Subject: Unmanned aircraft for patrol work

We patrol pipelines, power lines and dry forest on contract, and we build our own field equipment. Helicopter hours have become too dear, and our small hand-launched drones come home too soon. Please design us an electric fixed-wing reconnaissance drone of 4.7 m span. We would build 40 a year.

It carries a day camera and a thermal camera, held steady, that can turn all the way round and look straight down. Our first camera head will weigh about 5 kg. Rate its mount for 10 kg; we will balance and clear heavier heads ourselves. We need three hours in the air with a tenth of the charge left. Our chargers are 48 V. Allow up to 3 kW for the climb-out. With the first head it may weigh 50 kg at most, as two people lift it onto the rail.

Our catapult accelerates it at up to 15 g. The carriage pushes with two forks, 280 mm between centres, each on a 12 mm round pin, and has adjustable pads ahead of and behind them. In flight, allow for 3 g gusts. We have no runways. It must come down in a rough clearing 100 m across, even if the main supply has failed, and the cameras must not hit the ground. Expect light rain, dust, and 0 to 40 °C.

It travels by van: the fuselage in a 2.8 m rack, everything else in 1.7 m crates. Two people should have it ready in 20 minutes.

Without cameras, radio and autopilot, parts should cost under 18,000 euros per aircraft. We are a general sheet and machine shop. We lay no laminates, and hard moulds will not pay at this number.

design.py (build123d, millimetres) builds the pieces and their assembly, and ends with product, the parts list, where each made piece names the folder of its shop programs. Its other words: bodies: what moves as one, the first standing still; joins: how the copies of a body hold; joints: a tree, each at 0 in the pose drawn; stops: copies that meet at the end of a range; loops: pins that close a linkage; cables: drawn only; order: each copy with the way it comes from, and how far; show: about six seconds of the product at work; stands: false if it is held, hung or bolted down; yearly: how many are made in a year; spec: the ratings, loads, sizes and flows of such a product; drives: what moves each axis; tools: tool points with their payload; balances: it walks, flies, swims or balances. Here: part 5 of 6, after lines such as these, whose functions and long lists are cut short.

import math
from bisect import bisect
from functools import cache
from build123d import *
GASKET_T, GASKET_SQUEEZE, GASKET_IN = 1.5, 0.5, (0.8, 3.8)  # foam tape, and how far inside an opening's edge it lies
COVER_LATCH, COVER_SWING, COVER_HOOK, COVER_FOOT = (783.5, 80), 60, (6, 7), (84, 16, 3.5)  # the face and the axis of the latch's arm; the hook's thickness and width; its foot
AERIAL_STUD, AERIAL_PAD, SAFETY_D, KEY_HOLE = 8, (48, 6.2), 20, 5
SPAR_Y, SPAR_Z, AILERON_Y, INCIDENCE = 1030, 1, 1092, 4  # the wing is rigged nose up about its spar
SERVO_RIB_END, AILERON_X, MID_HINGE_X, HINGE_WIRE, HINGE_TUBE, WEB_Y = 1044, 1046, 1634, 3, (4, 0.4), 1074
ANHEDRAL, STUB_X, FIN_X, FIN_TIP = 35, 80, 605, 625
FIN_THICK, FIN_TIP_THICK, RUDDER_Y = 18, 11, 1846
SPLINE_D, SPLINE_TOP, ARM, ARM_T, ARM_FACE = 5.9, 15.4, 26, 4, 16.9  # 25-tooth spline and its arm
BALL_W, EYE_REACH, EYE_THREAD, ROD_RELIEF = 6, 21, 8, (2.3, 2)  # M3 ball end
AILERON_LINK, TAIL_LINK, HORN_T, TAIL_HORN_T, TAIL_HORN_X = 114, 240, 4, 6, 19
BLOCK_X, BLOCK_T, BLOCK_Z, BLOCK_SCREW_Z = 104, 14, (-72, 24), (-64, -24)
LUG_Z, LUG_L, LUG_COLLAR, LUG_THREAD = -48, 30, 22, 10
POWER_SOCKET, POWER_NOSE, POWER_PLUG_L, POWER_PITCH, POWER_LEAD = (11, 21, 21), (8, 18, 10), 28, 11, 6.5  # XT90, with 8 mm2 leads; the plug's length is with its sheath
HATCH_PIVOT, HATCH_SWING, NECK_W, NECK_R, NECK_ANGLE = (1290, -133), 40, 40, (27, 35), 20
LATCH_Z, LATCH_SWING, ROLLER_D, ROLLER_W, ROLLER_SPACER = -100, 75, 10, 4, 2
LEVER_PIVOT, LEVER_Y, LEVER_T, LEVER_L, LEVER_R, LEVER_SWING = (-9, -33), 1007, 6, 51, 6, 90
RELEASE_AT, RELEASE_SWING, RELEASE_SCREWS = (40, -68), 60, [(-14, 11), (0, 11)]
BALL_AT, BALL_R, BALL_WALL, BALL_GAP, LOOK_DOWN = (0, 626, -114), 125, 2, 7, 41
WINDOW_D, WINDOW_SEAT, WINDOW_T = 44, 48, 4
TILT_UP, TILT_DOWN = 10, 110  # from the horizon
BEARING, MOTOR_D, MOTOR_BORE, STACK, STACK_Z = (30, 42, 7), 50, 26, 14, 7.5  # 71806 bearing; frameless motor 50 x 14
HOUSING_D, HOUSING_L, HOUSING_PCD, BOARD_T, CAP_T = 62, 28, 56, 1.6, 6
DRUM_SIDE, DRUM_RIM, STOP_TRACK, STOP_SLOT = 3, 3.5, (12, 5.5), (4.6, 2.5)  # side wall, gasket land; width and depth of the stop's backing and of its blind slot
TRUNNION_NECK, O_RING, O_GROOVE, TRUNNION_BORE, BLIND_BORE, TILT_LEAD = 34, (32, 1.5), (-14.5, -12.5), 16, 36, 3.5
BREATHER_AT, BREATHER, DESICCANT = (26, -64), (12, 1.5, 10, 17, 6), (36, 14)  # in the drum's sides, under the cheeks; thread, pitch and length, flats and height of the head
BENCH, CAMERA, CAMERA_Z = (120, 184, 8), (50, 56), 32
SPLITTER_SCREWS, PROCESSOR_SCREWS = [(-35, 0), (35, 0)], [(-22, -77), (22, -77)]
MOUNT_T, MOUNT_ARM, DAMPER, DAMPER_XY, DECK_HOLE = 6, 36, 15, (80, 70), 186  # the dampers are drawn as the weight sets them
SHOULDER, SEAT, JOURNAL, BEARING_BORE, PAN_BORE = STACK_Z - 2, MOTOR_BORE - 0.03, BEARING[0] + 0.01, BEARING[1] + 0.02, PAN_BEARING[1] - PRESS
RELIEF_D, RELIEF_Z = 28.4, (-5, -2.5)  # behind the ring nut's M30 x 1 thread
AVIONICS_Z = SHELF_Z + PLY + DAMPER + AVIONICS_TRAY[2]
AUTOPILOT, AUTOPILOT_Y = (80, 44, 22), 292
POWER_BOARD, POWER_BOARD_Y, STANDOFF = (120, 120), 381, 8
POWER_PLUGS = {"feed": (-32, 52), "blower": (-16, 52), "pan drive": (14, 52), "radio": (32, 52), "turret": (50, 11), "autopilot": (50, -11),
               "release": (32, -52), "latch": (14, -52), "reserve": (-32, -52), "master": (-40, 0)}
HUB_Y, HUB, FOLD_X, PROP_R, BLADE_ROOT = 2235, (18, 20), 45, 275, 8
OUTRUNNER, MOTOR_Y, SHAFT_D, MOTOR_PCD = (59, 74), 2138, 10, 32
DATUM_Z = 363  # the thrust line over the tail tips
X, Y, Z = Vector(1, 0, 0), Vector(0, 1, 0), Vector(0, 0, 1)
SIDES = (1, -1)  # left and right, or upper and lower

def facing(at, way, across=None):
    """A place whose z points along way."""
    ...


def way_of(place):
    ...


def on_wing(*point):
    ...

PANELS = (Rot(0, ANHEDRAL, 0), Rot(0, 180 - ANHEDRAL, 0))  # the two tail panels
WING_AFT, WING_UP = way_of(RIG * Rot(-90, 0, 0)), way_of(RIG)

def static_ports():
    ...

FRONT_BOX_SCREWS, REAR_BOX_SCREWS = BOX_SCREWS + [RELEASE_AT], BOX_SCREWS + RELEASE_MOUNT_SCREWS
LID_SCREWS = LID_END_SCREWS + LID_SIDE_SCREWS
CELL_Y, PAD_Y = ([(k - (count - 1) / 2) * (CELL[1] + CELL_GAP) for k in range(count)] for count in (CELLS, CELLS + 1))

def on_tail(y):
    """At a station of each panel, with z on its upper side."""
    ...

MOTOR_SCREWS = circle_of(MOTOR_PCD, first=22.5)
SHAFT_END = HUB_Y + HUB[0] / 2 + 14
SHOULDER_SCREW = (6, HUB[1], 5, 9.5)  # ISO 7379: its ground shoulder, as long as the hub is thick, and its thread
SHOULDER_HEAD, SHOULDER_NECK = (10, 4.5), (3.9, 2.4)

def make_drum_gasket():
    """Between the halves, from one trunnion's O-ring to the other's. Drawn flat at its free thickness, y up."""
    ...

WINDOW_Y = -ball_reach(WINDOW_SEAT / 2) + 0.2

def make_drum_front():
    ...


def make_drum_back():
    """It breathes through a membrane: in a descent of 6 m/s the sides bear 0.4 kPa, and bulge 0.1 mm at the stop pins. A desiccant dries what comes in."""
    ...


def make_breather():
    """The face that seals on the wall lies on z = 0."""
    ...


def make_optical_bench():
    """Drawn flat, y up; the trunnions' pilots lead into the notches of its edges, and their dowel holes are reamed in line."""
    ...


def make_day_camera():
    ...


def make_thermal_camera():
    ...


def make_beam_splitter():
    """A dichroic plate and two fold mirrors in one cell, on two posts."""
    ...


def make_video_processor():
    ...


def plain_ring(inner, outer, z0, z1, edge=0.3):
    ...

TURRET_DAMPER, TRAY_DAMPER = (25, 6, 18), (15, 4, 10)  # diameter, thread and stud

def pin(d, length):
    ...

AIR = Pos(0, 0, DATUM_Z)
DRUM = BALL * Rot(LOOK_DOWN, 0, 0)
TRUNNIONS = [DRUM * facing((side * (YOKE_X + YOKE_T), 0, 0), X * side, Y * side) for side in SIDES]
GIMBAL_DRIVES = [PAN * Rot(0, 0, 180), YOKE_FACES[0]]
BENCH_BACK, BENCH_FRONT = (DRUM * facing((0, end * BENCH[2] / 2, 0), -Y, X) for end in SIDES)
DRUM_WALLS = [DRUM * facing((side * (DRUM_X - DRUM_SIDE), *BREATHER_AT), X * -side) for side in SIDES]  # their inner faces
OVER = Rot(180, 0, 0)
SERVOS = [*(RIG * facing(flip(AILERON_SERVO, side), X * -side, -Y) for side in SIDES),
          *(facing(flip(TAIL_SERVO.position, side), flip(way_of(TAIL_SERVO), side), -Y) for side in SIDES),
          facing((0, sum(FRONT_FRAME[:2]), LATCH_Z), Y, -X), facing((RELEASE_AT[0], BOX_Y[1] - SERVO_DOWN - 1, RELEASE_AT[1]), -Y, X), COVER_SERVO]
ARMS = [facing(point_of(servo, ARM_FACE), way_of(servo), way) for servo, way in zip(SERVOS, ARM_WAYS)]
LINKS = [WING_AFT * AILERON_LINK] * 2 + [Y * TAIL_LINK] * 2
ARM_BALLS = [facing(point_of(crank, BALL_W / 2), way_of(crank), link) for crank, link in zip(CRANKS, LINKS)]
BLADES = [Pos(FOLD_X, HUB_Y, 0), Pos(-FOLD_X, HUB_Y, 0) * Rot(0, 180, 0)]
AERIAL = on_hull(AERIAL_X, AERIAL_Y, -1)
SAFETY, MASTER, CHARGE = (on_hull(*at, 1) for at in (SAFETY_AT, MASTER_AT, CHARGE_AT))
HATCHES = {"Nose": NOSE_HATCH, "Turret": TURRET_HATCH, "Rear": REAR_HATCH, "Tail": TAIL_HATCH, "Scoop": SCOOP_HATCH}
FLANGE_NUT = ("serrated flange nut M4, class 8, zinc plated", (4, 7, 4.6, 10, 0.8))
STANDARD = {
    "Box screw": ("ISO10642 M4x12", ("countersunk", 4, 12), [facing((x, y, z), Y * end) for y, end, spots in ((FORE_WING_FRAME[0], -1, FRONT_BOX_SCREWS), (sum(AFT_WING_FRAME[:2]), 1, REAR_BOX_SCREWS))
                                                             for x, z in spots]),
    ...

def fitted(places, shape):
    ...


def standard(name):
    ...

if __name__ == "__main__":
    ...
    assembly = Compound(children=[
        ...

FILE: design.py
        AIR * TRUNNIONS[1] * plain_ring(TILT_LEAD, TRUNNION_BORE + 0.4, -22, -12),  # Cable bung-1
        AIR * BENCH_BACK * make_optical_bench(),  # Optical bench-1
        AIR * BENCH_BACK * Pos(0, -CAMERA_Z, 0) * make_day_camera(),  # Day camera-1
        AIR * BENCH_BACK * Pos(0, CAMERA_Z, 0) * make_thermal_camera(),  # Thermal camera-1
        AIR * BENCH_FRONT * make_beam_splitter(),  # Beam splitter-1
        AIR * BENCH_BACK * Pos(0, PROCESSOR_SCREWS[0][1], 0) * OVER * make_video_processor(),  # Video processor-1
        AIR * DRUM * make_drum_front(),  # Drum front-1
        AIR * DRUM * make_drum_back(),  # Drum back-1
        AIR * DRUM_WALLS[0] * Pos(0, 0, -DRUM_SIDE) * OVER * make_breather(),  # Breather-1
        AIR * DRUM_WALLS[1] * pin(*DESICCANT),  # Desiccant-1
        *fitted([DRUM * facing((0, (GASKET_T + GASKET_SQUEEZE) / 2, 0), -Y, X * side) for side in SIDES], make_drum_gasket()),  # Drum gasket
        AIR * DRUM * facing((0, WINDOW_Y + WINDOW_T, 0), -Y) * pin(WINDOW_SEAT, WINDOW_T),  # Window-1
        *standard("Box screw"),  # Box screw
        *standard("Tray bolt"),  # Tray bolt
        *standard("Airbag tray screw"),  # Airbag tray screw
        *standard("Batten stud"),  # Batten stud
        *standard("Batten nut"),  # Batten nut
        *standard("Blower stud"),  # Blower stud
        *standard("Blower nut"),  # Blower nut
        *standard("Lid screw"),  # Lid screw
        *standard("Hatch screw"),  # Hatch screw
        *standard("Door screw"),  # Door screw
        *standard("Catch screw"),  # Catch screw
        *standard("Servo screw"),  # Servo screw
        *standard("Arm screw"),  # Arm screw
        *standard("Cradle screw"),  # Cradle screw
        *standard("Rod end screw"),  # Rod end screw
        *standard("Roller screw"),  # Roller screw
        *standard("Sear screw"),  # Sear screw
        *standard("Neck screw"),  # Neck screw
        *standard("Horn set screw"),  # Horn set screw
        *standard("Tail lock screw"),  # Tail lock screw
        *standard("Wing bolt"),  # Wing bolt
        *standard("Panel bolt"),  # Panel bolt
        *standard("Autopilot screw"),  # Autopilot screw
        *standard("Board screw"),  # Board screw
        *standard("Unit screw"),  # Unit screw
        *standard("Unit washer"),  # Unit washer
        *standard("Unit nut"),  # Unit nut
        *standard("Motor screw"),  # Motor screw
        *standard("Firewall screw"),  # Firewall screw
        *standard("Blade washer"),  # Blade washer
        *standard("Spinner screw"),  # Spinner screw
        *standard("Turret screw"),  # Turret screw
        *standard("Snubber bolt"),  # Snubber bolt
        *standard("Drive screw"),  # Drive screw
        *standard("Cap screw"),  # Cap screw
        *standard("Cheek screw"),  # Cheek screw
        *standard("Bridge screw"),  # Bridge screw
        *standard("Shaft screw"),  # Shaft screw
        *standard("Trunnion screw"),  # Trunnion screw
        *standard("Camera screw"),  # Camera screw
        *standard("Bench screw"),  # Bench screw
        *standard("Drum screw"),  # Drum screw
        *standard("Tray nut"),  # Tray nut
        *standard("Shelf nut"),  # Shelf nut
        *standard("Deck washer"),  # Deck washer
        *standard("Deck nut"),  # Deck nut
        *standard("Blade nut"),  # Blade nut
        *standard("Aerial nut"),  # Aerial nut
        *standard("Breather nut"),  # Breather nut
        *standard("Hatch insert"),  # Hatch insert
        *standard("Door insert"),  # Door insert
        *standard("Cradle insert"),  # Cradle insert
        *standard("Mount insert"),  # Mount insert
        *standard("Holster insert"),  # Holster insert
        *standard("Roller spacer"),  # Roller spacer
        *standard("Roller"),  # Roller
        *standard("Ledge magnet"),  # Ledge magnet
        *standard("Cover magnet"),  # Cover magnet
        *standard("Root dowel"),  # Root dowel
        *standard("Seam dowel"),  # Seam dowel
        *standard("Tail pin"),  # Tail pin
        *standard("Hatch pin"),  # Hatch pin
        *standard("Lever pin"),  # Lever pin
        *standard("Hub pin"),  # Hub pin
        *standard("Stop pin"),  # Stop pin
        *standard("Trunnion dowel"),  # Trunnion dowel
        *standard("Bridge dowel"),  # Bridge dowel
    ])


# ======== The product

TAN, BALL_TAN, DARK = "#ad9673 paint", "#b3a595 paint", "#2b2622 paint"
HANDS = ((1, "Left", 1), (2, "Right", -1))  # copy, name and side


def each(name, first=1, last=None):
    return [f"{name}-{k}" for k in range(first, (last or first) + 1)]


def one(*names, k=1):
    return [f"{name}-{k}" for name in names]


def handed(*names):
    return [f"{hand} {name}" for name in names for _, hand, _ in HANDS]


def xyz(v):
    return [round(c, 4) + 0 for c in Vector(v)]


def spot(v):
    return xyz(Vector(v) + Z * DATUM_Z)


def made(material, finish, *names):
    return {name: {"folder": name.lower().replace(" ", "_"), "material": material, "finish": finish} for name in names}


def bought(title, material, finish, grams, **more):
    return {"bought": title, "material": material, "finish": finish, "grams": grams, **more}


def thread(male, d, start, end, pitch=None):
    return {"male": male, "d": d, "pitch": pitch or {3: 0.5, 4: 0.7, 6: 1, 8: 1.25, 10: 1.5}[d], "from": xyz(start), "to": xyz(end)}


def studs(_, size, stud):
    return [thread(True, size, (0, 0, 0), (0, 0, -stud)), thread(True, size, (0, 0, DAMPER), (0, 0, DAMPER + stud))]


SERVO_UNIT = "digital servo 40 x 20, 7.4 V, serial bus, steel gears, 3.2 N m"
GIMBAL_MOTOR = "frameless torque motor 50 x 14, bore 26, 12 V, 0.42 N m"
THIN_BEARING = "thin section angular contact bearing 30 x 42 x 7, sealed, 3.9 kN"
PAN_BEARING_UNIT = "angular contact bearing 71906, 30 x 47 x 9, 25 degrees, matched, static 5.9 kN"
MAIN_MOTOR = "brushless outrunner motor 59 x 74, 48 V 3 kW"
SLIP_RING, ROD_END = "capsule slip ring 12.4, 12 ways 2 A", "steel ball link M3, 21 long"
INNER_WEB_NAMES = ("Nose web", "Front spar web", "Rear spar web", "Middle web", "Trailing web")
GASKETS = {"Nose gasket": 0.6, "Turret gasket": 0.4, "Rear gasket": 0.6, "Tail gasket": 0.2, "Scoop gasket": 0.2}  # grams

PIECES = {
    **made("PC", TAN, "Lower shell", "Upper shell", "Dorsal cover", "Parachute hatch",
           *handed("inner top skin", "inner bottom skin", "outer top skin", "outer bottom skin"),
           *(f"{name} skin {half}" for name in ("Aileron", "Fin", "Ruddervator") for half in "AB")),
    **made("PA12", TAN, "Nose hatch", "Turret hatch", "Rear hatch", "Tail hatch", *handed("root fairing", "launch rest", "servo rib", "servo door", "wing tip"),
           "Tail stub", "Fin root rib", "Fin tip", "Spinner", "Drum front", "Drum back", "Cover grip", "Motor scoop", "Rear launch rest"),
    **made("PA12", BALL_TAN, "Cheek"),
    **made("PA12", DARK, "Inlet grille", "Vent grille"),
    **made("PA12", "grey plastic", *(f"{name} ledge" for name in HATCHES), "Front dorsal ledge", "Rear dorsal ledge", "Battery case", "Battery lid", "Battery holster", "Aerial pad",
           "Hatch hinge", "Hatch neck", "Hatch keel", "Hatch catch", "Release mount", "Cover catch", "Latch mount", "Hinge bracket", "Aileron root rib", "Aileron hinge rib", "Aileron tip rib",
           "Tail saddle", *handed("tail cradle"), "Tail servo seat", "Cooling duct", "Ruddervator root rib", "Ruddervator tip rib", "Drive cap", "Joiner plug", "Horn keeper"),
    **made("plywood", "plywood", "Nose frame", "Turret frame", "Front battery frame", "Rear battery frame", "Boom frame", "Tail frame", "Motor frame",
           "Front longeron", "Rear longeron", "Avionics shelf", "Turret deck", "Aft shelf", "Front sill", "Rear sill", "Root rib", "First rib", "Second rib", "End rib",
           "Rear web", "First nose rib", "Second nose rib", "Third nose rib", "Fin rib",
           "First rib nose", "Second rib nose", *INNER_WEB_NAMES),
    **made("aluminium 6061-T6", "aluminium", "Front wing frame", "Rear wing frame", "Joiner block", "Cross bar", "Release bracket", "Fairlead", "Avionics tray", "Battery keeper", "Tongue shoe",
           "Aileron horn", "Tail horn", "Motor mount", "Pan housing", "Motor housing", "Bearing cap", "Yoke bridge", "Yoke arm", "Optical bench",
           "Boom sleeve", "Snubber", "Clamp ring", "Bag batten"),
    **made("aluminium 7075-T6", "aluminium", "Joiner", "Inner spar", "Outer spar", "Tail rod", "Torque rod", "Aileron pushrod", "Tail pushrod",
           "Fin web", "Sear", "Turret mount", "Pan shaft", "Drive trunnion", "Idle trunnion", "Inner spacer", "Outer spacer", "End plate"),
    **made("aluminium 7075-T6", "black anodised aluminium", "Propeller hub"),
    **made("aluminium 6061-T6", TAN, "Pitot nose", "Static port"),
    **made("aluminium 5052-H32", "aluminium", "Battery tray", "Airbag tray"),
    **made("stainless steel 304", "stainless steel", "Release lever", "Sear stud", "Hinge wire", "Kick spring"),
    **made("brass C260", "brass", "Hinge tube"),
    **made("foam", "black rubber", "Drum gasket"),
    **made("alloy steel 42CrMo4", "zinc steel", "Launch lug"),
    **made("FR4", "green plastic", "Power board", "Drive board"),
    **{name: bought("polyurethane erosion tape 0.4, self-adhesive, die-cut", "TPU", "#2a2226 plastic", 50, flexible=True) for name in handed("erosion strip")},
    **{name: bought("closed-cell EPDM foam tape 3 x 1.5, self-adhesive", "foam", "black rubber", grams) for name, grams in GASKETS.items()},
    "Dorsal gasket": bought("semi-closed-cell EPDM sealing tape 3 x 1.5, very soft, 4 kPa at half its height, self-adhesive", "foam", "black rubber", 0.7),
    "Blade": bought("carbon folding propeller blade 22 x 16, pusher, root 8 wide with a bronze bush of 6", "carbon fibre", "black plastic", 38),
    "Blade bolt": bought("shoulder screw 6 x 20, M5, ISO 7379, 12.9", "alloy steel 12.9", "blackened steel", 8,
                         threads=[thread(True, SHOULDER_SCREW[2], (0, 0, -SHOULDER_NECK[1]), (0, 0, -SHOULDER_SCREW[3]), 0.8)]),
    "Motor stator": bought(MAIN_MOTOR, "aluminium", "black anodised aluminium", 520, threads=[thread(False, 4, (x, y, 0), (x, y, -8)) for x, y in MOTOR_SCREWS]),
    "Motor rotor": bought(MAIN_MOTOR, "steel", "blackened steel", 380, threads=[thread(False, 4, (0, 0, MOTOR_Y - SHAFT_END), (0, 0, MOTOR_Y - SHAFT_END + 10))]),
    "Motor controller": bought("sealed brushless motor controller 75 V 100 A with brake and finned heat sink", "aluminium", "black anodised aluminium", 235),
    "Phase plug": bought("insulated bullet plug 6 mm, 100 A", "PA6", "black plastic", 5),
    "Phase socket": bought("insulated bullet socket 6 mm, 100 A", "PA6", "black plastic", 6),
    "Servo case": bought(SERVO_UNIT, "aluminium", "black anodised aluminium", 72),
    "Servo output": bought(SERVO_UNIT, "steel", "steel", 3, threads=[thread(False, 3, (0, 0, SPLINE_TOP), (0, 0, SPLINE_TOP - 7))]),
    "Servo arm": bought("aluminium servo arm, 25-tooth spline, M3 at 26", "aluminium", "aluminium", 3, threads=[thread(False, 3, (ARM, 0, 0), (ARM, 0, -ARM_T))]),
    "Rod end": bought(ROD_END, "steel", "zinc steel", 4.5, threads=[thread(False, 3, (EYE_REACH, 0, 0), (EYE_REACH - 10, 0, 0))]),
    "Rod end ball": bought(ROD_END, "steel", "steel", 1.5),
    "Cell stack": bought("lithium-ion pouch cells 13S, 48 V 45 Ah", "lithium-ion cells", "aluminium", 8430),
    "Cell pad": bought("microcellular polyurethane compression pad 162 x 121 x 2.4, self-adhesive, die-cut", "foam", "black rubber", 8),
    "Cell packer": bought("firm microcellular polyurethane strip 22 x 3, 70 kPa at a quarter squeezed, self-adhesive", "foam", "black rubber", 4),
    "Cell liner": bought("microcellular polyurethane sheet 180 x 100 x 2, self-adhesive, with a slip film", "foam", "black rubber", 6),
    "Lid gasket": bought("closed-cell EPDM foam tape 1.5 x 1, self-adhesive", "foam", "black rubber", 0.2),
    "Case vent": bought("membrane vent 12 mm on a self-adhesive polyester fleece, IP67", "fabric", "white plastic", 0.1),
    "Nose battery": bought("lithium-ion pack 13S2P, 48 V 6 Ah, 15 A, with protection board, fuse, thermistor and socket", "lithium-ion cells", "blue plastic", 1220),
    "Management board": bought("battery protection board 13S 80 A with fuse and thermistor", "FR4", "green plastic", 110),
    "Battery socket": bought("XT90 socket, keyed, two poles, 90 A", "PA6", "#d8b020 plastic", 7),
    "Battery plug": bought("XT90 plug with sheath, keyed, two poles, 90 A", "PA6", "#d8b020 plastic", 9),
    "Battery strap": bought("polyester webbing strap 25 mm with cam buckle, 2.5 kN", "fabric", "black plastic", 45),
    "Keeper screw": bought("knurled thumb screw M4 x 12 with collar, head 16 x 9.5", "steel", "zinc steel", 8, threads=[thread(True, 4, (0, 0, 0), (0, 0, -12))]),
    "Wing socket": bought("keyed six-pin socket 12 mm, 5 A", "PA6", "black plastic", 3),
    "Wing plug": bought("keyed six-pin plug 12 mm, 5 A", "PA6", "black plastic", 3),
    "Distribution unit": bought("power distribution unit 75 V 120 A with fuses, two-way battery switches, charge input, current monitor and 7.4 V 20 A servo node with two 48 V inputs, joined by diodes", "aluminium", "black anodised aluminium", 380),
    "Safety socket": bought("arming socket 20 mm, 60 V 100 A", "PA6", "black plastic", 22),
    "Safety plug": bought("arming loop plug 20 mm, 60 V 100 A", "PA6", "#8a2a20 plastic", 10),
    "Master socket": bought("master switch socket 20 mm, sealed, 60 V 15 A", "PA6", "black plastic", 14),
    "Master plug": bought("master switch loop plug 20 mm, 60 V 15 A", "PA6", "black plastic", 6),
    "Charge socket": bought("keyed charge socket 20 mm, sealed, 60 V 30 A", "PA6", "black plastic", 16),
    "Charge cap": bought("sealing cap for a 20 mm socket", "PA6", "black plastic", 4),
    "Water trap": bought("pitot line water trap with drain, for 5 mm hose", "PC", "clear", 8),
    "Autopilot": bought("autopilot 7.4 V 3 W with inertial, pressure and air-speed sensors", "aluminium", "black anodised aluminium", 110),
    "Radio": bought("data link radio 12 V 12 W", "aluminium", "black anodised aluminium", 190),
    "Compass": bought("magnetometer module 5 V", "ABS", "black plastic", 8),
    "Satellite aerial": bought("GNSS receiver with patch aerial, 5 V", "ABS", "black plastic", 45),
    "Link aerial": bought("blade aerial with M8 stud", "PA6", "#4a3528 plastic", 70, threads=[thread(True, AERIAL_STUD, (0, 0, 0), (0, 0, -11))]),
    "Dipole": bought("flat dipole aerial, self-adhesive", "FR4", "black plastic", 3),
    "Turret damper": bought("all-attitude silicone vibration mount 25 x 15 M6, two studs 18 mm, 8 N/mm each way, for 1 to 2.5 kg", "silicone", "black rubber", 20, threads=studs(*TURRET_DAMPER)),
    "Snubber bush": bought("thin-lipped rubber grommet 14 x 11.5, 6 mm panel", "rubber", "black rubber", 0.8),
    "Tray damper": bought("all-attitude silicone vibration mount 15 x 15 M4, two studs 10 mm, 1.5 N/mm each way, snubs itself at 2.5 mm", "silicone", "black rubber", 6, threads=studs(*TRAY_DAMPER)),
    "Standoff": bought("hexagon standoff M3 x 8, male and female", "brass", "brass", 1.6,
                       threads=[thread(True, 3, (0, 0, 0), (0, 0, -5)), thread(False, 3, (0, 0, STANDOFF), (0, 0, STANDOFF - 6))]),
    "Parachute": bought("recovery parachute 20 m2 with pilot chute and sleeved riser, packed in its bag", "fabric", "#d8642a plastic", 1900),
    "Riser eye": bought("welded steel link 4 x 32, grade 80, breaks at 20 kN", "steel", "zinc steel", 8),
    "Airbag": bought("landing airbag 250 l with a sewn webbing flange, folded", "fabric", "#77796a plastic", 650),
    "Blower": bought("radial blower 48 V 120 W, 5 kPa", "PA6", "black plastic", 120),
    "Bag clamp": bought("hose clip 21 mm", "stainless steel", "stainless steel", 5),
    "Gimbal stator": bought(GIMBAL_MOTOR, "steel", "copper", 112),
    "Gimbal rotor": bought(GIMBAL_MOTOR, "steel", "steel", 48.8),
    "Encoder ring": bought("magnetic encoder ring 18 x 34, two tracks on a steel back", "steel", "black plastic", 13),
    "Pan bearing outer ring": bought(PAN_BEARING_UNIT, "steel", "steel", 28),
    "Pan bearing inner ring": bought(PAN_BEARING_UNIT, "steel", "steel", 20),
    "Bearing outer ring": bought(THIN_BEARING, "steel", "steel", 14),
    "Bearing inner ring": bought(THIN_BEARING, "steel", "steel", 10.2),
    "Pan seal": bought("lip seal 35 x 45 x 4", "rubber NBR", "black rubber", 3),
    "Wave spring": bought("wave spring washer 38 x 41.6 x 0.4, 60 N", "spring steel", "steel", 0.7, flexible=True),
    "Trunnion seal": {"bought": "ORING 32x1.5"},
    "Cable bung": bought("split cable bung 16 x 10 for 3.5 mm cable", "rubber EPDM", "black rubber", 2.4),
    "Breather": bought("screw-in membrane vent M12 x 1.5 with O-ring, IP67, 4 l/min at 7 kPa", "PA6", "black plastic", 3,
                       threads=[thread(True, BREATHER[0], (0, 0, 0), (0, 0, -BREATHER[2]), BREATHER[1])]),
    "Desiccant": bought("desiccant cartridge 36 x 14, 10 g of molecular sieve, self-adhesive", "PA6", "white plastic", 14),
    "Grommet": bought("thin-lipped rubber grommet 20 x 14", "rubber", "black rubber", 1.5),
    "Frame grommet": bought("thin-lipped rubber grommet 20 x 15, 4 mm panel", "rubber", "black rubber", 2.2),
    "Ring nut": bought("slotted ring nut M30 x 1", "steel", "blackened steel", 12, threads=[thread(False, BEARING[0], (0, 0, 0), (0, 0, 5), 1)]),
    "Slip ring stator": bought(SLIP_RING, "PA6", "black plastic", 7),
    "Slip ring rotor": bought(SLIP_RING, "PA6", "black plastic", 3),
    "Day camera": bought("zoom block camera 30x, 12 V 5 W", "aluminium", "black anodised aluminium", 480),
    "Thermal camera": bought("cooled thermal zoom camera, 12 V 10 W", "aluminium", "black anodised aluminium", 760),
    "Beam splitter": bought("dichroic beam splitter cell with fold mirrors", "aluminium", "black anodised aluminium", 300,
                            threads=[thread(False, 3, (x, y, 0), (x, y, 10)) for x, y in SPLITTER_SCREWS]),
    "Video processor": bought("video encoder and tracker 12 V 6 W with rate gyros", "aluminium", "black anodised aluminium", 130,
                              threads=[thread(False, 3, (x, 0, 0), (x, 0, 10)) for x, _ in PROCESSOR_SCREWS]),
    "Window": bought("multispectral zinc sulphide glass window 48 x 4", "glass", "#1c1612 plastic", 29),
    **{name: {"bought": row[0]} for name, row in STANDARD.items()},
}
PIECES.update({name: bought(FLANGE_NUT[0], "steel", "zinc steel", 1.5, threads=[thread(False, 4, (0, 0, 0), (0, 0, 4.6))]) for name in ("Tray nut", "Shelf nut")})
PIECES.update({name: bought(STANDARD[name][0], "steel", "zinc steel", grams) for name, grams in (("Deck washer", 2.8), ("Roller spacer", 0.2))})
PIECES["Launch lug"]["threads"] = [thread(True, LUG_THREAD, (0, 0, -2.5), (0, 0, -BLOCK_T))]
PIECES["Pan shaft"]["threads"] = [thread(True, BEARING[0], (0, 0, RELIEF_Z[1]), (0, 0, SHOULDER), 1)]
PIECES["Joiner block"]["threads"] = [thread(False, LUG_THREAD, (LUG_Z, 0, BLOCK_T), (LUG_Z, 0, 0))]

# ---- What moves
SURFACES = ["left aileron", "right aileron", "left ruddervator", "right ruddervator"]
SERVO_JOINTS = [*(f"{name} servo" for name in SURFACES), "hatch latch", "release servo", "cover latch"]
THROWS = [20, 20, 25, 25]
SERVO_RANGES = [*([-throw, throw] for throw in THROWS), [0, LATCH_SWING], [0, RELEASE_SWING], [0, COVER_SWING]]
SERVO_AXES = [X, X, *(way_of(panel * Rot(0, 90, 0)) for panel in PANELS), Y, Y, Y]
HINGE_POINTS = [*(on_wing(side * AILERON_X, AILERON_Y, 0) for side in SIDES), *((p * Pos(STUB_X, 0, 0)).position for p in on_tail(RUDDER_Y))]

BODIES = {
    "airframe": ["Lower shell-1"],
    "yoke": [*one("Pan shaft", "Ring nut", "Slip ring rotor", "Gimbal rotor", "Encoder ring", "Yoke bridge", "Bearing cap", "Grommet", "Inner spacer", "Wave spring"),
             *one("Motor housing", "Gimbal stator", "Drive board", "Drive cap", k=2), *each("Drive screw", 5, 8),
             *(c for name in ("Yoke arm", "Cheek", "Stop pin", "Bridge dowel", "Pan bearing inner ring", "Bearing outer ring") for c in each(name, 1, 2)),
             *(c for name in ("Cap screw", "Cheek screw", "Bridge screw", "Shaft screw") for c in each(name, 1, 4))],
    "drum": [*one("Optical bench", "Drive trunnion", "Idle trunnion", "Day camera", "Thermal camera", "Beam splitter", "Video processor", "Drum front", "Drum back", "Window", "Cable bung"),
             *one("Breather", "Breather nut", "Desiccant"), *one("Gimbal rotor", "Encoder ring", k=2), *each("Camera screw", 1, 8),
             *(c for name in ("Bearing inner ring", "Trunnion seal", "Drum gasket") for c in each(name, 1, 2)),
             *(c for name in ("Trunnion screw", "Trunnion dowel", "Bench screw", "Drum screw") for c in each(name, 1, 4))],
    "propeller": [*one("Motor rotor", "Propeller hub", "Hub pin", "Spinner", "Spinner screw"), *(c for name in ("Blade bolt", "Blade washer", "Blade nut") for c in each(name, 1, 2))],
    "first blade": ["Blade-1"],
    "second blade": ["Blade-2"],
    "hatch": [*one("Parachute hatch", "Hatch neck", "Hatch keel", "Hatch catch", "Parachute"), *(c for name in ("Kick spring", "Catch screw", "Neck screw") for c in each(name, 1, 2))],
    "release lever": one("Release lever", "Riser eye"),
}
ROLLER = ("Roller", "Roller spacer", "Roller screw")
ARM_TIPS = [*(one("Rod end ball", "Rod end screw", k=k) for k in range(1, 5)), one(*ROLLER), one("Sear", "Sear screw"), one(*ROLLER, k=2)]
for k, (name, tip) in enumerate(zip(SERVO_JOINTS, ARM_TIPS), 1):
    BODIES[f"{name} arm"] = one("Servo output", "Servo arm", "Arm screw", k=k) + tip
for k, hand, _ in HANDS:
    hand = hand.lower()
    BODIES[f"{hand} aileron"] = [*one("Aileron skin A", "Aileron skin B", "Aileron horn", "Aileron root rib", "Aileron hinge rib", "Aileron tip rib", "Hinge tube", k=k),
                                 *one("Aileron hinge rib", "Hinge tube", k=k + 2), *one("Rod end ball", "Rod end screw", k=k + 4)]
    BODIES[f"{hand} ruddervator"] = [*one("Ruddervator skin A", "Ruddervator skin B", "Ruddervator root rib", "Ruddervator tip rib", "Torque rod", "Tail horn", "Horn set screw", k=k),
                                     *one("Rod end ball", "Rod end screw", k=k + 6)]
    BODIES[f"{hand} aileron pushrod"] = [f"Aileron pushrod-{k}", f"Rod end-{k}", f"Rod end-{k + 4}"]
    BODIES[f"{hand} ruddervator pushrod"] = [f"Tail pushrod-{k}", f"Rod end-{k + 2}", f"Rod end-{k + 6}"]


def hinge(name, on, moves, at, axis, swing=None, **more):
    return {"name": name, "type": "hinge", "on": on, "moves": moves, "at": spot(at), "axis": xyz(axis), **({"range": swing} if swing else {}), **more}


TILT_RANGE = [-TILT_UP - LOOK_DOWN, TILT_DOWN - LOOK_DOWN]
JOINTS = [
    hinge("pan", "airframe", "yoke", BALL_AT, Z),
    hinge("tilt", "yoke", "drum", BALL_AT, X, TILT_RANGE),  # the belly hides the window above about 34 degrees down ahead and astern
    hinge("propeller", "airframe", "propeller", (0, HUB_Y, 0), Y),
    hinge("first blade", "propeller", "first blade", BLADES[0].position, -Z, [0, 90], holds_by="load"),
    hinge("second blade", "propeller", "second blade", BLADES[1].position, Z, [0, 90], holds_by="load"),
    *(hinge(name, "airframe", f"{name} arm", arm.position, axis, swing) for name, arm, axis, swing in zip(SERVO_JOINTS, ARMS, SERVO_AXES, SERVO_RANGES)),
    *(hinge(f"{name} pushrod", f"{name} servo arm", f"{name} pushrod", ball.position, axis) for name, ball, axis in zip(SURFACES, ARM_BALLS, SERVO_AXES)),
    *(hinge(name, "airframe", name, at, axis) for name, at, axis in zip(SURFACES, HINGE_POINTS, SERVO_AXES)),
    hinge("parachute hatch", "airframe", "hatch", (0, *HATCH_PIVOT), X, [0, HATCH_SWING], after={"hatch latch": LATCH_SWING}, holds_by=["Hatch catch-1", "Roller-1"]),
    hinge("release lever", "airframe", "release lever", (LEVER_PIVOT[0], LEVER_Y, LEVER_PIVOT[1]), Y, [0, LEVER_SWING], after={"release servo": RELEASE_SWING},
          holds_by=["Release lever-1", "Sear-1"]),
]


# ---- What holds
def bond(copy, others, how="glue"):
    return [[copy, other, how] for other in others]


def cell_pads(k):
    return each("Cell pad", (k - 1) * len(PAD_Y) + 1, k * len(PAD_Y))


FRAMES = one("Nose frame", "Turret frame", "Front battery frame", "Front wing frame", "Rear wing frame", "Rear battery frame", "Boom frame", "Tail frame", "Motor frame")
LONGERONS = each("Front longeron", 1, 2) + each("Rear longeron", 1, 2)
LEDGES = one(*(f"{name} ledge" for name in (*HATCHES, "Front dorsal", "Rear dorsal")))
SILL_COPIES = each("Front sill", 1, 2) + each("Rear sill", 1, 2)
# Glue is epoxy in the airframe and retaining compound in the turret's seats; under the compass, satellite aerial and water trap it is hook-and-loop tape
JOINS = [
    *bond("Lower shell-1", [*FRAMES, *LONGERONS, *SILL_COPIES, *each("Tail stub", 1, 2), *one("Upper shell", "Pitot nose", "Inlet grille", "Vent grille", "Aerial pad", "Hatch hinge", "Tail saddle",
                                                                             "Boom sleeve", "Tail servo seat", "Rear launch rest", *handed("root fairing", "launch rest"))]),
    *bond("Upper shell-1", [*FRAMES, *LONGERONS, *LEDGES, *each("Static port", 1, 2),
                            *one("Pitot nose", "Turret deck", "Tail saddle", "Boom sleeve", "Latch mount", "Safety socket", "Master socket", "Charge socket", *handed("root fairing"))]),
    *([f"{name} gasket-1", f"{name} ledge-1", "glue"] for name in HATCHES), *bond("Dorsal gasket-1", LEDGES[-2:]),
    *bond("Avionics shelf-1", one("Nose frame", "Turret frame", "Water trap")), *bond("Turret deck-1", one("Turret frame", "Front battery frame", "Satellite aerial")),
    *bond("Aft shelf-1", one("Rear battery frame", "Boom frame")), ["Hatch hinge-1", "Rear battery frame-1", "glue"], *bond("Tail saddle-1", each("Horn keeper", 1, 2)),
    ["Battery holster-1", "Nose frame-1", "glue"], *bond("Battery holster-1", each("Holster insert", 1, 2), "press"), *bond("Motor controller-1", each("Phase plug", 1, 3), "press"),
    *bond("Front wing frame-1", each("Frame grommet", 1, 2), "snap"), *bond("Rear wing frame-1", each("Frame grommet", 3, 4), "snap"), *bond("Turret mount-1", each("Snubber bush", 1, 4), "snap"),
    ["Compass-1", "Turret deck-1", "glue"], ["Dipole-1", "Turret frame-1", "glue"], *bond("Joiner-1", each("Joiner plug", 1, 2)),
    ["Safety plug-1", "Safety socket-1", "press"], ["Master plug-1", "Master socket-1", "press"], ["Charge cap-1", "Charge socket-1", "press"],
    *bond("Front dorsal ledge-1", each("Ledge magnet", 1, 4)), *bond("Rear dorsal ledge-1", each("Ledge magnet", 5, 10)),
    *bond("Dorsal cover-1", each("Cover magnet", 1, 10) + one("Cover catch", "Cover grip")),
    *([f"Cover magnet-{k}", f"Ledge magnet-{k}", "magnet"] for k in range(1, 11)),
    *bond("Nose ledge-1", each("Hatch insert", 1, 6), "press"), *bond("Turret ledge-1", each("Hatch insert", 7, 10), "press"), *bond("Rear ledge-1", each("Hatch insert", 11, 16), "press"),
    *bond("Tail ledge-1", each("Hatch insert", 17, 20), "press"), *bond("Scoop ledge-1", each("Hatch insert", 21, 24), "press"),
    *bond("Release mount-1", each("Mount insert", 1, 2), "press"), *bond("Tail servo seat-1", each("Cradle insert", 1, 4), "press"),
    *bond("Motor frame-1", each("Phase socket", 1, 3)), *([f"Phase plug-{k + 3}", f"Phase socket-{k}", "press"] for k in (1, 2, 3)),
    ["Hatch keel-1", "Parachute hatch-1", "glue"], ["Parachute-1", "Parachute hatch-1", "rests"], ["Hatch pin-1", "Hatch hinge-1", "glue"],
    *bond("Hatch catch-1", each("Kick spring", 1, 2)),
    ["Lever pin-1", "Release bracket-1", "press"], ["Riser eye-1", "Release lever-1", "rests"],
    ["Bag clamp-1", "Airbag-1", "clamp"],
    ["Hub pin-1", "Propeller hub-1", "press"], ["Window-1", "Drum front-1", "glue"], ["Pan seal-1", "Pan housing-1", "press"], ["Slip ring stator-1", "Drive cap-1", "glue"],
    ["Slip ring rotor-1", "Pan shaft-1", "glue"], ["Grommet-1", "Bearing cap-1", "snap"], *bond("Airbag tray-1", each("Blower stud", 1, 2) + each("Batten stud", 1, 8), "press"),
    *bond("Pan housing-1", each("Pan bearing outer ring", 1, 2), "press"), *bond("Pan shaft-1", each("Pan bearing inner ring", 1, 2), "press"),
    *bond("Optical bench-1", each("Trunnion dowel", 1, 4), "press"), ["Cable bung-1", "Idle trunnion-1", "press"], ["Desiccant-1", "Drum back-1", "glue"], *bond("Drum front-1", each("Drum gasket", 1, 2)),
    *bond("Pan shaft-1", one("Gimbal rotor", "Encoder ring")), *bond("Drive trunnion-1", one("Gimbal rotor", "Encoder ring", k=2)),
    ["Bearing inner ring-1", "Drive trunnion-1", "glue"], ["Bearing inner ring-2", "Idle trunnion-1", "glue"], ["Bearing outer ring-1", "Yoke arm-1", "glue"],
]
for k, hand, _ in HANDS:
    end_ribs, spar_webs = one("Root rib", "End rib", k=k), one("Front spar web", "Rear spar web", k=k)
    inner_core = end_ribs + one("First rib", "Second rib", "First rib nose", "Second rib nose", *INNER_WEB_NAMES, k=k)
    outer_core = [*one("Outer spar", "Rear web", "First nose rib", "Second nose rib", "Third nose rib", k=k), *one(f"{hand} servo rib", f"{hand} wing tip")]
    aileron_ribs = [*one("Aileron root rib", "Aileron hinge rib", "Aileron tip rib", k=k), f"Aileron hinge rib-{k + 2}"]
    for half, letter in (("top", "A"), ("bottom", "B")):
        JOINS += [*bond(f"{hand} inner {half} skin-1", inner_core), *bond(f"{hand} outer {half} skin-1", outer_core + one(f"{hand} erosion strip")),
                  *bond(f"Aileron skin {letter}-{k}", aileron_ribs), *bond(f"Fin skin {letter}-{k}", one("Fin root rib", "Fin rib", "Fin web", "Fin tip", k=k)),
                  *bond(f"Ruddervator skin {letter}-{k}", one("Ruddervator root rib", "Ruddervator tip rib", k=k))]
    JOINS += [
        *([f"{hand} {panel} top skin-1", f"{hand} {panel} bottom skin-1", "glue"] for panel in ("inner", "outer")),
        *([f"{name} skin A-{k}", f"{name} skin B-{k}", "glue"] for name in ("Aileron", "Fin", "Ruddervator")),
        *bond(f"Inner spar-{k}", end_ribs + spar_webs), *bond(spar_webs[0], one("First rib nose", "Second rib nose", k=k)), *bond(spar_webs[1], one("First rib", "Second rib", k=k)),
        *bond(f"Root rib-{k}", one("Root dowel", "Wing plug", k=k)), [f"Wing socket-{k}", f"{hand} root fairing-1", "glue"],
        [f"Wing socket-{k + 2}", f"End rib-{k}", "glue"], *bond(f"{hand} servo rib-1", [*one("Outer spar", "Seam dowel", k=k), f"Wing plug-{k + 2}"]),
        *bond(f"Outer spar-{k}", each("Tongue shoe", 4 * k - 3, 4 * k)),
        *bond(f"{hand} servo rib-1", each("Door insert", 4 * k - 3, 4 * k), "press"), [f"Hinge bracket-{k}", f"Rear web-{k}", "glue"],
        [f"Aileron horn-{k}", f"Aileron root rib-{k}", "glue"], *bond(f"Hinge tube-{k}", aileron_ribs[:2]), *bond(f"Hinge tube-{k + 2}", aileron_ribs[2:]),
        *bond(f"Tail rod-{k}", one("Fin root rib", "Fin rib", k=k)), [f"Tail pin-{k}", f"Fin root rib-{k}", "glue"],
        *bond(f"Torque rod-{k}", one("Ruddervator root rib", "Ruddervator tip rib", k=k)),
        *bond(f"Battery lid-{k}", one("Battery socket", "Management board", "Case vent", k=k) + each("Cell packer", 2 * k - 1, 2 * k)), *bond(f"Cell stack-{k}", cell_pads(k)[1:-1]),
        [cell_pads(k)[0], f"End plate-{2 * k - 1}", "glue"], [cell_pads(k)[-1], f"End plate-{2 * k}", "glue"],
        *bond(f"Battery case-{k}", each("End plate", 2 * k - 1, 2 * k) + each("Cell liner", 2 * k - 1, 2 * k) + one("Lid gasket", k=k)),
        [f"Battery plug-{k}", f"Battery socket-{k}", "press"], [f"Gimbal stator-{k}", f"Motor housing-{k}", "glue"],
        *bond(f"Yoke arm-{k}", one("Stop pin", "Bridge dowel", k=k), "press"), *bond(f"Battery strap-{k}", one("Battery tray", "Battery lid", k=k), "tie"),
    ]


# ---- Order of assembly
def put(copies, way=None, travel=None, **more):
    return {"put": [copies] if isinstance(copies, str) else copies, **({"from": xyz(way), "travel": travel} if way else {}), **more}


def steer(copies, *moves, **more):
    """In by several straight moves, which are listed from its place outward."""
    return put(copies, path=[xyz(move) for move in moves], **more)


def fasten(name, first=1, last=None):
    """Standard parts go in along their axes; those that come the same way share a step."""
    _, sizes, places = STANDARD[name]
    steps = {}
    for k in range(first, (last or len(places)) + 1):
        steps.setdefault(tuple(xyz(way_of(places[k - 1]))), []).append(f"{name}-{k}")
    length = sizes[3] - sizes[2] if len(sizes) == 4 else sizes[-1]
    return [put(copies, way, length + 10) for way, copies in steps.items()]


def group(name, first, *steps):
    """Built aside on the piece first."""
    return {"group": name, "steps": [put(first), *steps]}


def bolted(unit):
    return [step for name in ("Unit screw", "Unit washer", "Unit nut") for step in fasten(name, 4 * unit - 3, 4 * unit)]


def servo_steps(k):
    """A servo into its window, and its arm onto the spline."""
    way = way_of(SERVOS[k - 1])
    last = 4 * (k - (k > 5))
    screws = bolted(4) if k == 5 else fasten("Servo screw", last - 3, last)
    return [put(one("Servo case", "Servo output", k=k), way, 40), *screws, put(f"Servo arm-{k}", way, 10), *fasten("Arm screw", k, k)]


def roller_steps(k):
    return [step for name in ("Roller spacer", "Roller", "Roller screw") for step in fasten(name, k, k)]


def pushrod_group(k, rod_copy):
    aft = LINKS[k - 1].normalized()
    return group(f"pushrod {k}", rod_copy, put(one("Rod end", "Rod end ball", k=k), -aft, 12), put(one("Rod end", "Rod end ball", k=k + 4), aft, 12))


def skeleton_steps():
    return [
        group("lever", "Release lever-1", steer("Riser eye-1", Z * 3, X * 60)), group("release", "Release bracket-1", put("@lever", -Z, 30), *fasten("Lever pin")),
        group("release drive", "Release mount-1", *fasten("Mount insert"), *servo_steps(6), put("Sear-1", -Y, 10), *fasten("Sear screw")),
        group("avionics", "Avionics tray-1", put(one("Autopilot") + each("Standoff", 1, 4), Z, 20), *fasten("Autopilot screw"),
              put("Power board-1", Z, 20), *fasten("Board screw")),
        group("latch frame", "Front battery frame-1", *servo_steps(5), *roller_steps(1)),
        group("radio frame", "Turret frame-1", put(one("Radio", "Dipole"), -Y, 20), *bolted(1)),
        group("turret mount", "Turret mount-1", put(each("Snubber bush", 1, 4), Z, 15)),
        group("deck", "Turret deck-1", put(each("Turret damper", 1, 4) + each("Snubber", 1, 4) + one("Satellite aerial", "Compass"), Z, 25), put("@turret mount", Z, 25),
              *fasten("Deck washer"), *fasten("Snubber bolt"), *fasten("Deck nut")),
        group("shelf", "Avionics shelf-1", put(each("Tray damper", 1, 4) + one("Water trap"), Z, 20), *fasten("Shelf nut", 1, 4), put("@avionics", Z, 20), *fasten("Shelf nut", 5, 8)),
        group("nose", "Battery holster-1", *fasten("Holster insert"), put("Nose frame-1", Y, 20)),
        group("skeleton", "Front wing frame-1", put(each("Frame grommet", 1, 2), -Y, 10), put(each("Joiner block", 1, 2) + each("Cross bar", 1, 2) + one("Fairlead", "Sear stud"), Y, 20),
              put("@release", Y, 70), *fasten("Box screw", 1, len(FRONT_BOX_SCREWS)), put("@release drive", Y, 70), put("Rear wing frame-1", Y, 20),
              *fasten("Box screw", len(FRONT_BOX_SCREWS) + 1), put(each("Frame grommet", 3, 4), Y, 10),
              put("Battery tray-1", -Y, 20), put("Battery tray-2", Y, 20), put("@latch frame", -Y, 40), put("Rear battery frame-1", Y, 20), *fasten("Tray bolt"), *fasten("Tray nut"),
              put("@deck", -Y, 20), put("@radio frame", -Y, 20), put("@shelf", -Y, 300), put("@nose", -Y, 20),
              put("Aft shelf-1", Y, 20), put(one("Distribution unit", "Motor controller"), Z, 100), put("Cooling duct-1", Z, 100), *bolted(2), *bolted(3), put(each("Phase plug", 1, 3), Y, 15), put("Boom frame-1", Y, 20),
              put(one("Front longeron", "Rear longeron"), X, 100), put(one("Front longeron", "Rear longeron", k=2), -X, 100)),
    ]

def fuselage_steps():
    steps = [
        group("hinge", "Hatch hinge-1", *fasten("Hatch pin"), put("Hatch neck-1", Z, 40)),
        group("roof", "Upper shell-1", put(LEDGES[:-1], -Z, 130), put(LEDGES[-1], -Z, 130), *fasten("Hatch insert"), *fasten("Ledge magnet"),
              put(one(*GASKETS, "Dorsal gasket"), Z, 50),
              *(put(copy, way_of(place), 40) for copy, place in zip(one("Safety socket", "Master socket", "Charge socket") + each("Static port", 1, 2), [SAFETY, MASTER, CHARGE, *static_ports()]))),
        group("saddle", "Tail saddle-1", *(steer(f"Tail horn-{k}", SERVO_AXES[k + 1] * -(TAIL_HORN_T + 1), Z * 50) for k in (1, 2)), put(each("Horn keeper", 1, 2), Z, 50)),
        put("Lower shell-1"), put(one("Inlet grille", "Vent grille", "Aerial pad") + SILL_COPIES, Z, 180), put("@hinge", Z, 190), put("Link aerial-1", way_of(AERIAL), 70), *fasten("Aerial nut"),
        put(one(*handed("launch rest"), "Rear launch rest"), -Z, 90), put("@saddle", Z, 100), put(one("Tail frame", "Boom sleeve"), Z, 100),
        group("motor frame", "Motor frame-1", put(each("Phase socket", 1, 3), Y, 15)), put("@motor frame", Z, 100),
        group("servo seat", "Tail servo seat-1", *fasten("Cradle insert")), put("@servo seat", Z, 110),
    ]
    for k, hand, _ in HANDS:
        steps += [pushrod_group(k + 2, f"Tail pushrod-{k}"),
                  group(f"{hand} tail drive", f"{hand} tail cradle-1", *servo_steps(k + 2), put(f"@pushrod {k + 2}", way_of(ARMS[k + 1]), 12), *fasten("Rod end screw", k + 2, k + 2)),
                  put(f"@{hand} tail drive", Z, 110), *fasten("Cradle screw", 2 * k - 1, 2 * k), *fasten("Rod end screw", k + 6, k + 6)]
    steps += [put("@skeleton", Z, 180), put("@roof", Z, 130), put("Pitot nose-1", -Y, 30),
              group("motor", "Motor mount-1", put(one("Motor stator", "Motor rotor"), Y, 20), *fasten("Motor screw")), put("@motor", Y, 110), *fasten("Firewall screw"),
              steer(each("Phase plug", 4, 6), Y * 24, Z * 50)]
    for k, hand, side in HANDS:
        steps += [put(f"{hand} root fairing-1", X * side, 40), put(f"Wing socket-{k}", X * side, 20), put(f"Launch lug-{k}", X * side, 40), put(f"Tail stub-{k}", SERVO_AXES[k + 1], 40)]
    return steps


def turret_steps():
    front, back = way_of(BENCH_FRONT), -way_of(BENCH_FRONT)
    steps = [group(f"stator {k}", f"Motor housing-{k}", put(f"Gimbal stator-{k}", way_of(drive), 30)) for k, drive in enumerate(GIMBAL_DRIVES, 1)]
    for k, _, side in HANDS:
        steps += [group(f"arm {k}", f"Yoke arm-{k}", put(one("Bearing outer ring", "Bearing inner ring", k=k), X * side, 15), *fasten("Stop pin", k, k), *fasten("Bridge dowel", k, k))]
    return steps + [
        group("cap", "Bearing cap-1", put("Grommet-1", -X, 10)),
        group("drum back", "Drum back-1", put("Breather-1", X, 20), steer("Breather nut-1", X * -9, front * 50), steer("Desiccant-1", X, front * 50)),
        group("drive trunnion", "Drive trunnion-1", put("Trunnion seal-1", X, 45)),
        group("idle trunnion", "Idle trunnion-1", put("Trunnion seal-2", -X, 20), put("Cable bung-1", X, 15)),
        group("pan bearing", "Pan housing-1", put("Pan seal-1", -Z, 10), put(one("Pan bearing outer ring", "Pan bearing inner ring"), Z, 35), put("Pan shaft-1", -Z, 70),
              put(one("Outer spacer", "Inner spacer"), Z, 55), put(one("Pan bearing outer ring", "Pan bearing inner ring", k=2), Z, 45),
              put("Ring nut-1", Z, 35), put("Clamp ring-1", Z, 35), put("Gimbal rotor-1", Z, 25), put("Encoder ring-1", Z, 10), put("@stator 1", Z, 35),
              put(one("Drive board"), Z, 10), put(one("Drive cap"), Z, 10), *fasten("Drive screw", 1, 4), put(one("Slip ring stator", "Slip ring rotor"), Z, 35),
              put("Yoke bridge-1", -Z, 10), *fasten("Shaft screw")),
        group("turret", "Optical bench-1", put(one("Day camera", "Thermal camera"), back, 80), *fasten("Camera screw"), put("Beam splitter-1", front, 75), put("Video processor-1", back, 90),
              *fasten("Bench screw"), *fasten("Trunnion dowel"), put("@drive trunnion", X, 10), put("@idle trunnion", -X, 10), *fasten("Trunnion screw"),
              put("Drum front-1", front, 125), put("Window-1", front, 10), put(each("Drum gasket", 1, 2), back, 125), put("@drum back", back, 125), *fasten("Drum screw"), put("@pan bearing", Z, 20),
              put("@arm 1", X, 50), put("@arm 2", -X, 30), *fasten("Bridge screw"), put("Gimbal rotor-2", X, 25), put("Encoder ring-2", X, 10), put("@stator 2", X, 35),
              put("Drive board-2", X, 10), put("Drive cap-2", X, 10), *fasten("Drive screw", 5, 8), put("Wave spring-1", -X, 10), put("@cap", -X, 10), *fasten("Cap screw"),
              put("Cheek-1", X, 55), put("Cheek-2", -X, 55), *fasten("Cheek screw")),
        put("@turret", -Z, 280), *fasten("Turret screw"),
    ]


def stores_steps():
    steps = [group("catch", "Hatch catch-1", put(each("Kick spring", 1, 2), Z, 35)), steer("@catch", Y * 12, Z * -130),
             group("hatch", "Parachute hatch-1", put("Hatch keel-1", Z, 40), put("Parachute-1", Z, 100)), put("@hatch", -Z, 100), *fasten("Catch screw"), *fasten("Neck screw"),
             steer("Nose battery-1", Y * 170, Z * 150), steer("Battery keeper-1", Y * 80, Z * 130), steer(each("Keeper screw", 1, 2), Y * 80, Z * 130)]
    for k, _, _ in HANDS:
        front, *between_cells, rear = cell_pads(k)
        steps += [group(f"cells {k}", f"Cell stack-{k}", put(between_cells, -Z, 125)),  # squeezed in a jig, and slid from it into the case
                  group(f"front plate {k}", f"End plate-{2 * k - 1}", put(front, Y, 10)), group(f"rear plate {k}", f"End plate-{2 * k}", put(rear, -Y, 10)),
                  group(f"lid {k}", f"Battery lid-{k}", put(f"Battery socket-{k}", Y, 35), put(f"Case vent-{k}", Z, 10), put([f"Management board-{k}", *each("Cell packer", 2 * k - 1, 2 * k)], -Z, 15)),
                  group(f"battery {k}", f"Battery case-{k}", steer(f"@front plate {k}", Y * 10, Z * 140), steer(f"@rear plate {k}", Y * -10, Z * 140),
                        put(each("Cell liner", 2 * k - 1, 2 * k), Z, 130), put(f"@cells {k}", Z, 140), put(f"Lid gasket-{k}", Z, 10), put(f"@lid {k}", Z, 20), *fasten("Lid screw", (k - 1) * len(LID_SCREWS) + 1, k * len(LID_SCREWS))),
                  put(f"@battery {k}", Z, 200), put(f"Battery strap-{k}", in_place="threaded")]
    return steps + [steer(each("Battery plug", 1, 2), Y * (POWER_NOSE[2] + 3), Z * 60), group("airbag", "Airbag-1", put("Bag clamp-1", Y, 15), put("Blower-1", Y, 40)),
                    group("airbag tray", "Airbag tray-1", put(each("Blower stud", 1, 2) + each("Batten stud", 1, 8), -Z, 20), put("@airbag", Z, 30), *fasten("Blower nut"),
                          put(each("Bag batten", 1, 2), Z, 40), *fasten("Batten nut")),
                    put("@airbag tray", Z, 60), *fasten("Airbag tray screw")]


def cover_steps():
    """The latch goes in by the turret hatch, and is bonded with its roller seated in the shut cover's catch; so it needs no setting."""
    return [group("cover", "Dorsal cover-1", *fasten("Cover magnet"), put("Cover catch-1", -Z, 40), put("Cover grip-1", Z, 10)), put("@cover", Z, 50),
            group("cover latch", "Latch mount-1", *servo_steps(7), *roller_steps(2)), steer("@cover latch", Y * -8, Z * -12, Y * -130, Z * 70)]


def wing_steps(k, hand, side):
    out, up, aft = X * side, WING_UP, WING_AFT
    under, over = ("B", "A") if side > 0 else ("A", "B")
    return [
        group(f"{hand} inner frame", f"Inner spar-{k}", put(f"Root rib-{k}", -out, 15), put(f"End rib-{k}", out, 10), put(f"Front spar web-{k}", -aft, 100), put(f"Rear spar web-{k}", aft, 160),
              put(one("Root dowel", "Wing plug", k=k), -out, 30), put(f"Wing socket-{k + 2}", out, 20)),
        group(f"{hand} inner panel", f"{hand} inner bottom skin-1", put(f"@{hand} inner frame", up, 45), put(one("First rib", "Second rib", "First rib nose", "Second rib nose", k=k), up, 45),
              put(one("Nose web", "Middle web", "Trailing web", k=k), up, 45), put(f"{hand} inner top skin-1", up, 45)),
        put(f"@{hand} inner panel", out, 330), *fasten("Wing bolt", k, k),
        group(f"{hand} inner hinge", f"Hinge tube-{k}", put(f"Aileron root rib-{k}", -out, 10), put(f"Aileron hinge rib-{k}", out, 10)),
        group(f"{hand} outer hinge", f"Hinge tube-{k + 2}", put(f"Aileron hinge rib-{k + 2}", -out, 10), put(f"Aileron tip rib-{k}", out, 10)),
        group(f"{hand} aileron", f"Aileron skin {under}-{k}", put(f"@{hand} inner hinge", up, 30), put(f"@{hand} outer hinge", up, 30),
              put(f"Aileron skin {over}-{k}", up, 30), put(f"Aileron horn-{k}", -out, 10)),
        pushrod_group(k, f"Aileron pushrod-{k}"),
        group(f"{hand} servo", one("Servo case", "Servo output", k=k), put(f"Servo arm-{k}", -out, 10), *fasten("Arm screw", k, k)),
        group(f"{hand} door", f"{hand} servo door-1", put(f"@{hand} servo", up, 45), *fasten("Servo screw", 4 * k - 3, 4 * k)),
        group(f"{hand} outer frame", f"Outer spar-{k}", put(f"{hand} servo rib-1", -out, 220), *fasten("Door insert", 4 * k - 3, 4 * k),
              put(each("Tongue shoe", 4 * k - 3, 4 * k - 2), aft * side, 20), put(each("Tongue shoe", 4 * k - 1, 4 * k), aft * -side, 20), put([f"Seam dowel-{k}", f"Wing plug-{k + 2}"], -out, 25)),
        group(f"{hand} outer panel", f"{hand} outer bottom skin-1", put(f"@{hand} outer frame", up, 45),
              put(one("Rear web", "First nose rib", "Second nose rib", "Third nose rib", k=k), up, 45), put(f"Hinge bracket-{k}", aft, 25), put(f"{hand} wing tip-1", up, 45),
              put(f"{hand} outer top skin-1", up, 45), put(f"{hand} erosion strip-1", -aft, 90), put(f"@{hand} aileron", aft, 110), put(f"Hinge wire-{k}", -out, 1210),
              put(f"@{hand} door", -up, 45), *fasten("Door screw", 4 * k - 3, 4 * k), put(f"@pushrod {k}", -up, 20), *fasten("Rod end screw", k, k), *fasten("Rod end screw", k + 4, k + 4)),
        put(f"@{hand} outer panel", out, 210), *fasten("Panel bolt", k, k),
    ]


def tail_steps(k, hand):
    out, up = SERVO_AXES[k + 1], way_of(PANELS[k - 1])
    return [
        group(f"{hand} fin frame", f"Tail rod-{k}", put(f"Fin root rib-{k}", out, 120), put(f"Fin rib-{k}", out, 10), put(f"Tail pin-{k}", -out, 15)),
        group(f"{hand} torque rod", f"Torque rod-{k}", put(f"Ruddervator root rib-{k}", -out, 90), put(f"Ruddervator tip rib-{k}", out, 25)),
        group(f"{hand} ruddervator", f"Ruddervator skin B-{k}", put(f"@{hand} torque rod", up, 20), put(f"Ruddervator skin A-{k}", up, 20)),
        group(f"{hand} fin", f"Fin skin B-{k}", put(f"@{hand} fin frame", up, 25), put(f"Fin web-{k}", up, 25), put(f"Fin skin A-{k}", up, 25),
              steer(f"@{hand} ruddervator", out * 75, Y * 50), put(f"Fin tip-{k}", out, 20)),
        put(f"@{hand} fin", out, 80), *fasten("Tail lock screw", k, k), *fasten("Horn set screw", k, k),
    ]


ORDER = [
    *skeleton_steps(), *fuselage_steps(), *stores_steps(), *cover_steps(), *turret_steps(),
    group("joiner", "Joiner-1", put("Joiner plug-1", X, 15), put("Joiner plug-2", -X, 15)), put("@joiner", X, 630),
    *(step for k, hand, side in HANDS for step in wing_steps(k, hand, side) + tail_steps(k, hand)),
    put("Propeller hub-1", Y, 40), *fasten("Hub pin"), put(each("Blade", 1, 2), Y, 25),
    *(put(f"Blade bolt-{k}", way_of(blade), 40) for k, blade in enumerate(BLADES, 1)), *fasten("Blade washer"), *fasten("Blade nut"), put("Spinner-1", Y, 55), *fasten("Spinner screw"),
    put(one("Nose hatch", "Turret hatch", "Rear hatch", "Tail hatch", "Motor scoop"), Z, 50), *fasten("Hatch screw"),
    put("Charge cap-1", way_of(CHARGE), 30), put("Master plug-1", way_of(MASTER), 30), put("Safety plug-1", way_of(SAFETY), 30),
]


# ---- Harness
def cable(d, *corners, on="airframe", until=None, finish="black rubber"):
    """Straight runs with bends of a little over three diameters; until names the body of the last run."""
    points = [c.position if isinstance(c, Location) else Vector(c) for c in corners]
    ways = [(b - a).normalized() for a, b in zip(points, points[1:])]
    through = [[on, spot(points[0]), xyz(ways[0])]]
    for corner, into, out in zip(points[1:], ways, ways[1:]):
        setback = max(3.3 * d * math.tan(math.radians(into.get_angle(out)) / 2), d)
        through += [[on, spot(corner - into * setback), xyz(into)], [on, spot(corner + out * setback), xyz(out)]]
    through.append([on, spot(points[-1]), xyz(ways[-1])])
    if until:
        for row in through[-until[1]:]:
            row[0] = until[0]
    return {"d": d, "finish": finish, "through": through}


def within(place, *points):
    return [(place * Pos(*p)).position for p in points]


def board_plug(name, rise=26):
    """Down into a plug of the power board."""
    x, y = POWER_PLUGS[name]
    top = AVIONICS_Z + STANDOFF + BOARD_T
    return (x, POWER_BOARD_Y + y, top + rise), (x, POWER_BOARD_Y + y, top)


def pilot_port(x, y=0, rise=26):
    """Down into a socket of the autopilot."""
    top = AVIONICS_Z + AUTOPILOT[2]
    return (x, AUTOPILOT_Y + y, top + rise), (x, AUTOPILOT_Y + y, top)
